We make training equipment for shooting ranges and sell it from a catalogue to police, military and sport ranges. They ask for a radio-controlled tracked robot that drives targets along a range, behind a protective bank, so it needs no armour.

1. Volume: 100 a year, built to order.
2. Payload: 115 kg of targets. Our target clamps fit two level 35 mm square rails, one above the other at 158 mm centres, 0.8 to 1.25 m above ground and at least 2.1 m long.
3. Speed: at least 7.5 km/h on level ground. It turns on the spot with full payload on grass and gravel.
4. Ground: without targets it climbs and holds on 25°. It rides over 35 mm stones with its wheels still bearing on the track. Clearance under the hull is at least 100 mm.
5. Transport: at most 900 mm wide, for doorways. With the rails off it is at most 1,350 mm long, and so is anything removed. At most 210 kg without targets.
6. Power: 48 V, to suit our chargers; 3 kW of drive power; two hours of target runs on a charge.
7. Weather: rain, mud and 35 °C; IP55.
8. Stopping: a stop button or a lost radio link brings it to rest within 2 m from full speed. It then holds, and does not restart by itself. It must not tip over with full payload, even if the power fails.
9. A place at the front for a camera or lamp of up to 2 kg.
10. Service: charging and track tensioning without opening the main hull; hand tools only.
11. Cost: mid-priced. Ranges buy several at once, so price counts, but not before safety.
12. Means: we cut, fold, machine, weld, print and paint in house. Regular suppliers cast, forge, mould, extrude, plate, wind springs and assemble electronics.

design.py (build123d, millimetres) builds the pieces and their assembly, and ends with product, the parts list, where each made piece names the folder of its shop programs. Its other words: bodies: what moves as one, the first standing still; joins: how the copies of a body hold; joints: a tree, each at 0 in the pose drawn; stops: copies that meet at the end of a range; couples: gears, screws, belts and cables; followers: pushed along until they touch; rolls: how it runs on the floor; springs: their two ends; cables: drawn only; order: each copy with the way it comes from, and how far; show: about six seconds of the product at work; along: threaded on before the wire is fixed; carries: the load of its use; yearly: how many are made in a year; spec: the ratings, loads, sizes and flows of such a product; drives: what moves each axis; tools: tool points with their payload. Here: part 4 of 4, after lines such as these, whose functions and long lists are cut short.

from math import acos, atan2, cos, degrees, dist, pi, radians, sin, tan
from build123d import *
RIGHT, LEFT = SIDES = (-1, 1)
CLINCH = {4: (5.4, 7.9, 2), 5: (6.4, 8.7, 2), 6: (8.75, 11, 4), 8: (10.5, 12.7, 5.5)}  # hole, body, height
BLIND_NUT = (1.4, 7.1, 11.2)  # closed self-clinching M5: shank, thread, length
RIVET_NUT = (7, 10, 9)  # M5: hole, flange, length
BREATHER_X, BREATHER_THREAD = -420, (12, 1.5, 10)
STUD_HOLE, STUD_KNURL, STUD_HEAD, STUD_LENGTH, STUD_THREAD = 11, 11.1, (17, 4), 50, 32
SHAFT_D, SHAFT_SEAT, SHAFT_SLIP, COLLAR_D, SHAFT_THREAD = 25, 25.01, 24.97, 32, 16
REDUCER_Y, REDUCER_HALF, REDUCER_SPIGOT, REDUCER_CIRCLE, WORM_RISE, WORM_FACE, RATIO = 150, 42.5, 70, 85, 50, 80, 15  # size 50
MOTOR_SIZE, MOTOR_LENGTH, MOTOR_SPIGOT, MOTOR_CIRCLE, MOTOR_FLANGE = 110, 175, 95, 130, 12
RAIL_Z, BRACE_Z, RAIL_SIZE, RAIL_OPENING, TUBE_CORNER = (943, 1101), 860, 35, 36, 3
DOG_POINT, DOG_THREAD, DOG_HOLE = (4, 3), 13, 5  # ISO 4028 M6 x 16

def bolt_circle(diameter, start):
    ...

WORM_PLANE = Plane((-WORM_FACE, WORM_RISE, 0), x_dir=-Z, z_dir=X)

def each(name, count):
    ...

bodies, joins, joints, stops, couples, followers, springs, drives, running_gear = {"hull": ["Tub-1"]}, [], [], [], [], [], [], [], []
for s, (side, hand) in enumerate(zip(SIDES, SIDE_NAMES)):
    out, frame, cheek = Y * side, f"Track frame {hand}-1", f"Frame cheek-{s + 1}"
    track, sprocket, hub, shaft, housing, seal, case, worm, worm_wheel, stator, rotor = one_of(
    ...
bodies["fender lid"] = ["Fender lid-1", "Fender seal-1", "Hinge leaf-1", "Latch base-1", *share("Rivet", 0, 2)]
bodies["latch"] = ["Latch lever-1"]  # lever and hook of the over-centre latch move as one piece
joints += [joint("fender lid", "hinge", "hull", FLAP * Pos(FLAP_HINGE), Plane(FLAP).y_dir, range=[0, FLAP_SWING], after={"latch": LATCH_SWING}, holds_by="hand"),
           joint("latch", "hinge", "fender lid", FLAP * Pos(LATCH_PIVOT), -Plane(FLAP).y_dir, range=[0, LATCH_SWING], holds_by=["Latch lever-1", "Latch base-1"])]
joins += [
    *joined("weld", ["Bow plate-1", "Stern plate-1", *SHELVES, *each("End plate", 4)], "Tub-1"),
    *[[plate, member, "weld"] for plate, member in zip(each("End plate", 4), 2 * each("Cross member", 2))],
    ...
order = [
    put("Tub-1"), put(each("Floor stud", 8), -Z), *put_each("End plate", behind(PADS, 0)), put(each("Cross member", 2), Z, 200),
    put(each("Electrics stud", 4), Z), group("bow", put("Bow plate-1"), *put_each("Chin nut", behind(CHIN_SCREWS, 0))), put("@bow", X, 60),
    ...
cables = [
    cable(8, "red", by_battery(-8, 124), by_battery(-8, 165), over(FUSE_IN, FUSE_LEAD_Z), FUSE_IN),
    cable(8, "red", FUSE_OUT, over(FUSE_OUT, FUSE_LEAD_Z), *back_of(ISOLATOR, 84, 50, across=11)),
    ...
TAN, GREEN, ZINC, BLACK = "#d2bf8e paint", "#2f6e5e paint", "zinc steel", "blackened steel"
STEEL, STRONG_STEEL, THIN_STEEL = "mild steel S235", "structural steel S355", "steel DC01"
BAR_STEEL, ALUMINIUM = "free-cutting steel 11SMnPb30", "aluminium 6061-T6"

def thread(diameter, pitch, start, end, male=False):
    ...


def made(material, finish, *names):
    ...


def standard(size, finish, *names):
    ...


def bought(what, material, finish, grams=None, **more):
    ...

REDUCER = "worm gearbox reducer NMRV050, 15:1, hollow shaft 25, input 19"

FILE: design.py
MOTOR = "brushless motor 110 frame, 48 V 1500 W 3000 rpm 4.8 Nm, with Hall sensors, thermistor, 1024-line encoder and spring-applied brake 24 V 3.5 Nm"
ROLLER = "polyurethane roller 60 x 20 on sealed ball bearings, bore 12"
HINGE, LATCH = "steel hinge 40, one leaf drilled", "toggle latch 50 with keeper, corner type"
PANEL_THREAD = [thread(22, 1, (0, 0, 0), (0, 0, -14), male=True)]
pieces = {
    **made(STEEL, TAN, "Tub", "Bow plate", "Stern plate", "Fender shelf right", "Fender shelf left", "Nose gusset", "Cross member", "Deck beam", "Hull deck",
           "Hull nose", "Nose lug", "Deck lug", "Tail guard", "Rack bracket", "Track frame right", "Track frame left", "Frame cheek", "Frame pad", "Outrigger",
           "Guide plate", "Abutment", "Bogie stop", "Frame cover", "Idler arm", "Spring block", "Rocker", "Pivot boss", "Housing stay", "End plate", "Deck prop"),
    **made(THIN_STEEL, TAN, "Deck lid", "Nose hatch", "Fender lid"),
    **made(STEEL, GREEN, "Rack base", "Rack rib", "Rack spine", "Post tray", "Post", "Post cap", "Brace", "Splice sleeve"),
    **made(STRONG_STEEL, GREEN, "Rack end rib", "Rail"),
    **made(THIN_STEEL, ZINC, "Battery tray", "Battery strap", "Electrics tray", "Fan bracket"),
    **made(STEEL, ZINC, "Inner spacer", "Outer spacer"),
    **made(BAR_STEEL, ZINC, "Pivot sleeve", "Spring plunger", "Roller axle"),
    **made("spring steel", "black paint", "Recoil spring"),
    **made(STRONG_STEEL, TAN, "Axle"),
    **made("steel C45", ZINC, "Drive shaft"),
    **made("steel C45", "#1d1d1f paint", "Sprocket hub"),
    **made("aluminium A356", "#1d1d1f paint", "Sprocket"),
    **made(ALUMINIUM, "aluminium", "Bearing housing", "Reducer seat"),
    **made("aluminium 5052-H32", "aluminium", "Driver plate"),
    **made("PA6-GF30", "#4a4d52 plastic", "Wheel"),  # annealed before it is bored, so that curing the tyre leaves the seats round
    **made("rubber NR", "#3a3c40 rubber", "Tyre"),
    **made("FR4", "green plastic", "Interlock board"),
    **standard("ISO4762 M3x8", ZINC, "Board screw"),
    **standard("ISO4762 M4x8", TAN, "Cover screw"),
    **standard("ISO4762 M4x10", ZINC, "Unit screw"),
    **standard("ISO4762 M4x30", ZINC, "Fan screw"),
    **standard("ISO4762 M5x8", TAN, "Skirt screw", "Guard screw"),
    **standard("ISO4762 M5x10", TAN, "Bracket screw"),
    **standard("ISO4762 M5x10", BLACK, "Chin screw"),
    **standard("ISO4762 M5x10", ZINC, "Isolator screw"),
    **standard("ISO4762 M5x16", TAN, "Hatch screw"),
    **standard("ISO4762 M6x10", BLACK, "Limit screw"),
    **standard("ISO4762 M6x12", BLACK, "Foot screw"),
    **standard("ISO4762 M6x35", ZINC, "Pinch screw"),
    **standard("ISO4762 M6x55", BLACK, "Splice screw"),
    **standard("ISO4762 M8x12", BLACK, "Tray screw"),
    **standard("ISO4762 M8x16", ZINC, "Axle screw", "Frame screw"),
    **standard("ISO4762 M8x20", ZINC, "Stay screw"),  # class 10.9
    **standard("ISO4762 M8x25", ZINC, "Motor screw"),
    **standard("ISO4762 M8x45", ZINC, "Housing screw"),
    **standard("ISO4762 M10x80", ZINC, "Pivot screw"),
    **standard("ISO7380 M4x8", ZINC, "Roller screw"),
    **standard("ISO4017 M12x80", ZINC, "Tension screw"),
    **standard("ISO7040 M5", ZINC, "Floor nut", "Electrics nut"),
    **standard("ISO7040 M6", ZINC, "Splice nut"),
    **standard("ISO7040 M10", ZINC, "Pivot nut"),
    **standard("ISO4035 M12", ZINC, "Jam nut"),
    **standard("DIN315 M5", "brass", "Wing nut"),
    **standard("ISO7089 M5", TAN, "Bracket washer", "Chin washer"),
    **standard("ISO7089 M6", ZINC, "Foot washer"),
    **standard("CLINCH M4", ZINC, "Unit nut", "Cover nut", "Fan nut"),
    **standard("CLINCH M5", ZINC, "Chin nut"),
    **standard("CLINCH M6", ZINC, "Foot nut", "Post nut"),
    **standard("STUD M5x18", ZINC, "Floor stud"),
    **standard("STUD M5x20", ZINC, "Lid stud"),
    **standard("STANDOFF M3x10", ZINC, "Standoff"),
    **standard("RIVET 3x3", ZINC, "Rivet"),
    **standard("ORING 98x2", "black rubber", "Housing seal"),
    **standard("BEARING 6003", "steel", "Wheel bearing inner"),  # all ball bearings are 2RS, sealed on both sides
    **standard("BEARING 6003", BLACK, "Wheel bearing outer"),
    **standard("BEARING 6205", "steel", "Shaft bearing inner", "Shaft bearing outer"),
    "Tray nut": bought("self-clinching nut M8", "steel", ZINC, threads=[thread(8, 1.25, (0, 0, CLINCH[8][2]), (0, 0, -0.9))]),
    "Lug nut": bought("rivet nut M5", "steel", TAN, set=True, threads=[thread(5, 0.8, (0, 0, -4), (0, 0, -RIVET_NUT[2]))]),
    "Hub stud": bought("knurled wheel stud M10 x 50, class 10.9", "steel", BLACK,
                       threads=[thread(10, 1.5, (0, 0, STUD_THREAD - STUD_LENGTH), (0, 0, -STUD_LENGTH), male=True)]),
    **{name: bought("closed self-clinching nut M5", "steel", ZINC, threads=[thread(5, 0.8, (0, 0, -BLIND_NUT[0]), (0, 0, BLIND_NUT[1] - BLIND_NUT[0]))])
       for name in ("Skirt nut", "Hatch nut", "Guard nut", "Bracket nut", "Isolator nut")},
    "Electrics stud": bought("weld stud ISO 13918 M5 x 10", "steel", "steel", threads=[thread(5, 0.8, (0, 0, 0), (0, 0, 10), male=True)]),
    "Rail screw": bought("set screw with dog point ISO 4028 M6 x 16", "steel", BLACK, threads=[thread(6, 1, (0, 0, DOG_THREAD), (0, 0, 0), male=True)]),
    "Rail plug": bought("ribbed end plug for square tube 35 x 1.5", "HDPE", "black plastic", 8),
    "Lid spacer": bought("spacer sleeve 6.4 x 12 x 9", "steel", ZINC),
    "Splice spacer": bought("spacer sleeve 6.4 x 10 x 40", "steel", ZINC),
    "Wheel spacer": bought("spacer sleeve 17.2 x 21 x 12", "steel", ZINC),
    **{name: bought("bonded sealing washer 8.7 x 14 x 1", "steel", ZINC) for name in ("Housing washer", "Frame washer")},
    "Hem bead": bought("bead of neutral silicone sealant", "silicone", "#d2bf8e rubber"),
    **{name: bought("heavy washer DIN 7349 M8", "steel", ZINC) for name in ("Axle washer", "Stay washer")},
    "Hub washer": bought("heavy washer DIN 7349 M16, yellow zinc", "steel", "brass"),
    "Splice washer": bought("wide washer ISO 7093 M6", "steel", ZINC),
    "Sprocket nut": bought("capped wheel nut M10 x 32, yellow zinc", "steel", "brass", threads=[thread(10, 1.5, (0, 0, 0), (0, 0, 24))]),
    "Castle nut": bought("castle nut DIN 935 M16 x 1.5", "steel", ZINC, threads=[thread(SHAFT_THREAD, 1.5, (0, 0, 0), (0, 0, 19))]),
    "Split pin": bought("split pin ISO 1234 4 x 28", "steel", ZINC, set=True),
    "Key": bought("parallel key DIN 6885 A 8 x 7 x 36", "steel", "steel"),
    "Housing circlip": bought("circlip DIN 472 52", "spring steel", BLACK, flexible=True),
    "Shaft circlip": bought("circlip DIN 471 25", "spring steel", BLACK, flexible=True),
    "Shaft seal": bought("radial shaft seal DIN 3760 32 x 52 x 7", "rubber NBR", "black rubber", 15),
    "Pivot bush": bought("flanged oil-filled bush 16 x 20 x 16", "sintered bronze", "bronze"),
    **{name: bought("soft self-adhesive EPDM foam strip, 13 thick, squeezed to 9", "foam", "black rubber") for name in ("Deck seal", "Hatch seal", "Fender seal")},
    "Battery pad": bought("firm self-adhesive EPDM foam strip, 5 thick, squeezed to 3.5", "foam", "black rubber"),
    "Hinge base": bought(HINGE, STEEL, TAN),
    "Hinge leaf": bought(HINGE, STEEL, TAN),
    "Latch base": bought(LATCH, "stainless steel 304", "stainless steel"),
    "Latch lever": bought(LATCH, "stainless steel 304", "stainless steel"),
    "Latch keeper": bought("keeper for toggle latch 50", "stainless steel 304", "stainless steel"),
    "Track": bought("rubber track 150 x 64 x 37, fabric corded", "rubber NR", "#38332f rubber", 9500),
    "Carrier roller": bought(ROLLER, "steel", "black plastic", 100),
    "Roller ring": bought(ROLLER, "steel", "steel", 25),
    "Reducer case": bought(REDUCER, "aluminium A380", "#2f5f9e paint", 2200, threads=[
        *[thread(8, 1.25, (*spot, way * REDUCER_HALF), (*spot, way * (REDUCER_HALF - 15))) for way in SIDES for spot in bolt_circle(REDUCER_CIRCLE, 45)],
        *[thread(8, 1.25, WORM_PLANE.from_local_coords((*spot, 0)), WORM_PLANE.from_local_coords((*spot, 14))) for spot in bolt_circle(MOTOR_CIRCLE, 45)]]),
    "Reducer wheel": bought(REDUCER, "phosphor bronze", "bronze", 900),
    "Reducer worm": bought(REDUCER, "steel", "steel", 450),
    "Motor stator": bought(MOTOR, ALUMINIUM, "black paint", 4200),
    "Motor rotor": bought(MOTOR, "steel", "steel", 2100),
    "Motor brake": bought(MOTOR, "steel", "dark grey paint", 1100),
    "Motor encoder": bought(MOTOR, "ABS", "black plastic", 150),
    "Battery": bought("lithium NMC battery pack 48 V 30 Ah, 100 A and 160 A for 10 s, with protection board, thermistor and fused charging port", "ABS", "#2455a4 plastic", 12000),
    "Motor driver": bought("dual brushless motor driver 48 V, 75 A a channel, regenerative, with speed ramps, Hall, encoder, thermistor and enable inputs "
                           "and a brake release contact", ALUMINIUM, "dark grey paint", 1500),
    "Fan": bought("fan 80 x 80 x 25, 24 V 2.4 W", "PBT-GF30", "black plastic", 90),
    "Breather": bought("breather and drain plug M12 x 1.5, IP66, with its seal", "brass", ZINC,
                       threads=[thread(*BREATHER_THREAD[:2], (0, 0, 0), (0, 0, BREATHER_THREAD[2]), male=True)]),
    "Breather nut": bought("slotted drain nut M12 x 1.5", "brass", ZINC, threads=[thread(*BREATHER_THREAD[:2], (0, 0, 0), (0, 0, 3))]),
    "Receiver": bought("radio receiver 2.4 GHz, nine channels, 5 V, with a failsafe pulse set for each channel", "ABS", "black plastic", 15),
    "Fuse": bought("MIDI fuse 100 A 70 V in its holder", "PA6-GF30 V0", "black plastic", 60),
    "Contactor": bought("sealed contactor 150 A with precharge resistor, coil 24 V 5 W", "PA6-GF30 V0", "light grey plastic", 300),
    "Converter": bought("fused DC converter 48 V to 24 V 3 A, with remote input", ALUMINIUM, "aluminium", 200),
    "Isolator": bought("battery isolator switch 60 V 200 A, IP66, with its flange gasket", "PA6-GF30 V0", "#b8231b plastic", 180),
    "Stop button": bought("emergency stop switch 22 mm, 24 V 5 A, IP65", "PA6", "#c0281e plastic", 60, threads=PANEL_THREAD),
    "Power button": bought("latching push switch 22 mm, 60 V 2 A, IP65", "stainless steel 304", "stainless steel", 35, threads=PANEL_THREAD),
    "Charging socket": bought("capped three-pin charging socket 22 mm, 60 V 10 A, IP67", "PA6", "black plastic", 30, threads=PANEL_THREAD),
    "Panel nut": bought("panel nut M22 x 1", "brass", ZINC, threads=[thread(22, 1, (0, 0, 0), (0, 0, 3))]),
    "Antenna": bought("whip antenna 2.4 GHz on a magnet foot", "ABS", "black plastic", 45),
    "Antenna socket": bought("sealed SMA bulkhead socket with its plug", "brass", "brass", threads=[thread(6.35, 0.706, (0, 0, 0), (0, 0, -10), male=True)]),
    "Antenna nut": bought("SMA nut 1/4-36", "brass", "brass", threads=[thread(6.35, 0.706, (0, 0, 0), (0, 0, 2))]),
    "Cable clip": bought("self-adhesive cable clip 36 x 12", "PA6", "black plastic"),
}

product = {
    "name": "Tracked mobile target robot",
    "yearly": 100,
    "pieces": pieces,
    "bodies": bodies,
    "joins": joins,
    "joints": joints,
    "stops": stops,
    "couples": couples,
    "followers": followers,
    "springs": springs,
    "drives": drives,
    "tools": [{"on": "Splice sleeve-1", "at": (0, 0, RAIL_Z[0]), "payload_kg": 115}],  # 150 with the rack; the targets hang along the rails
    "carries": [{"on": each("Rail", 4), "newtons": 1130}],
    "rolls": {"along": (1, 0, 0), "wheels": [["right outer wheel 1", "Tyre-1"], ["left outer wheel 1", "Tyre-11"]], "driven_by": "right outer wheel 1"},
    "cables": cables,
    "order": order,
    "show": [
        {"move": {"right sprocket": 270, "left sprocket": 270}, "seconds": 1.5},
        {"move": {"right sprocket": -270, "left sprocket": -270}, "seconds": 3},
        {"move": {"right sprocket": 0, "left sprocket": 0}, "seconds": 1.5},
    ],
    "spec": {"grams": 165000, "volts": 48, "watts": 3000, "ip": 55, "run_hours": 2},
}
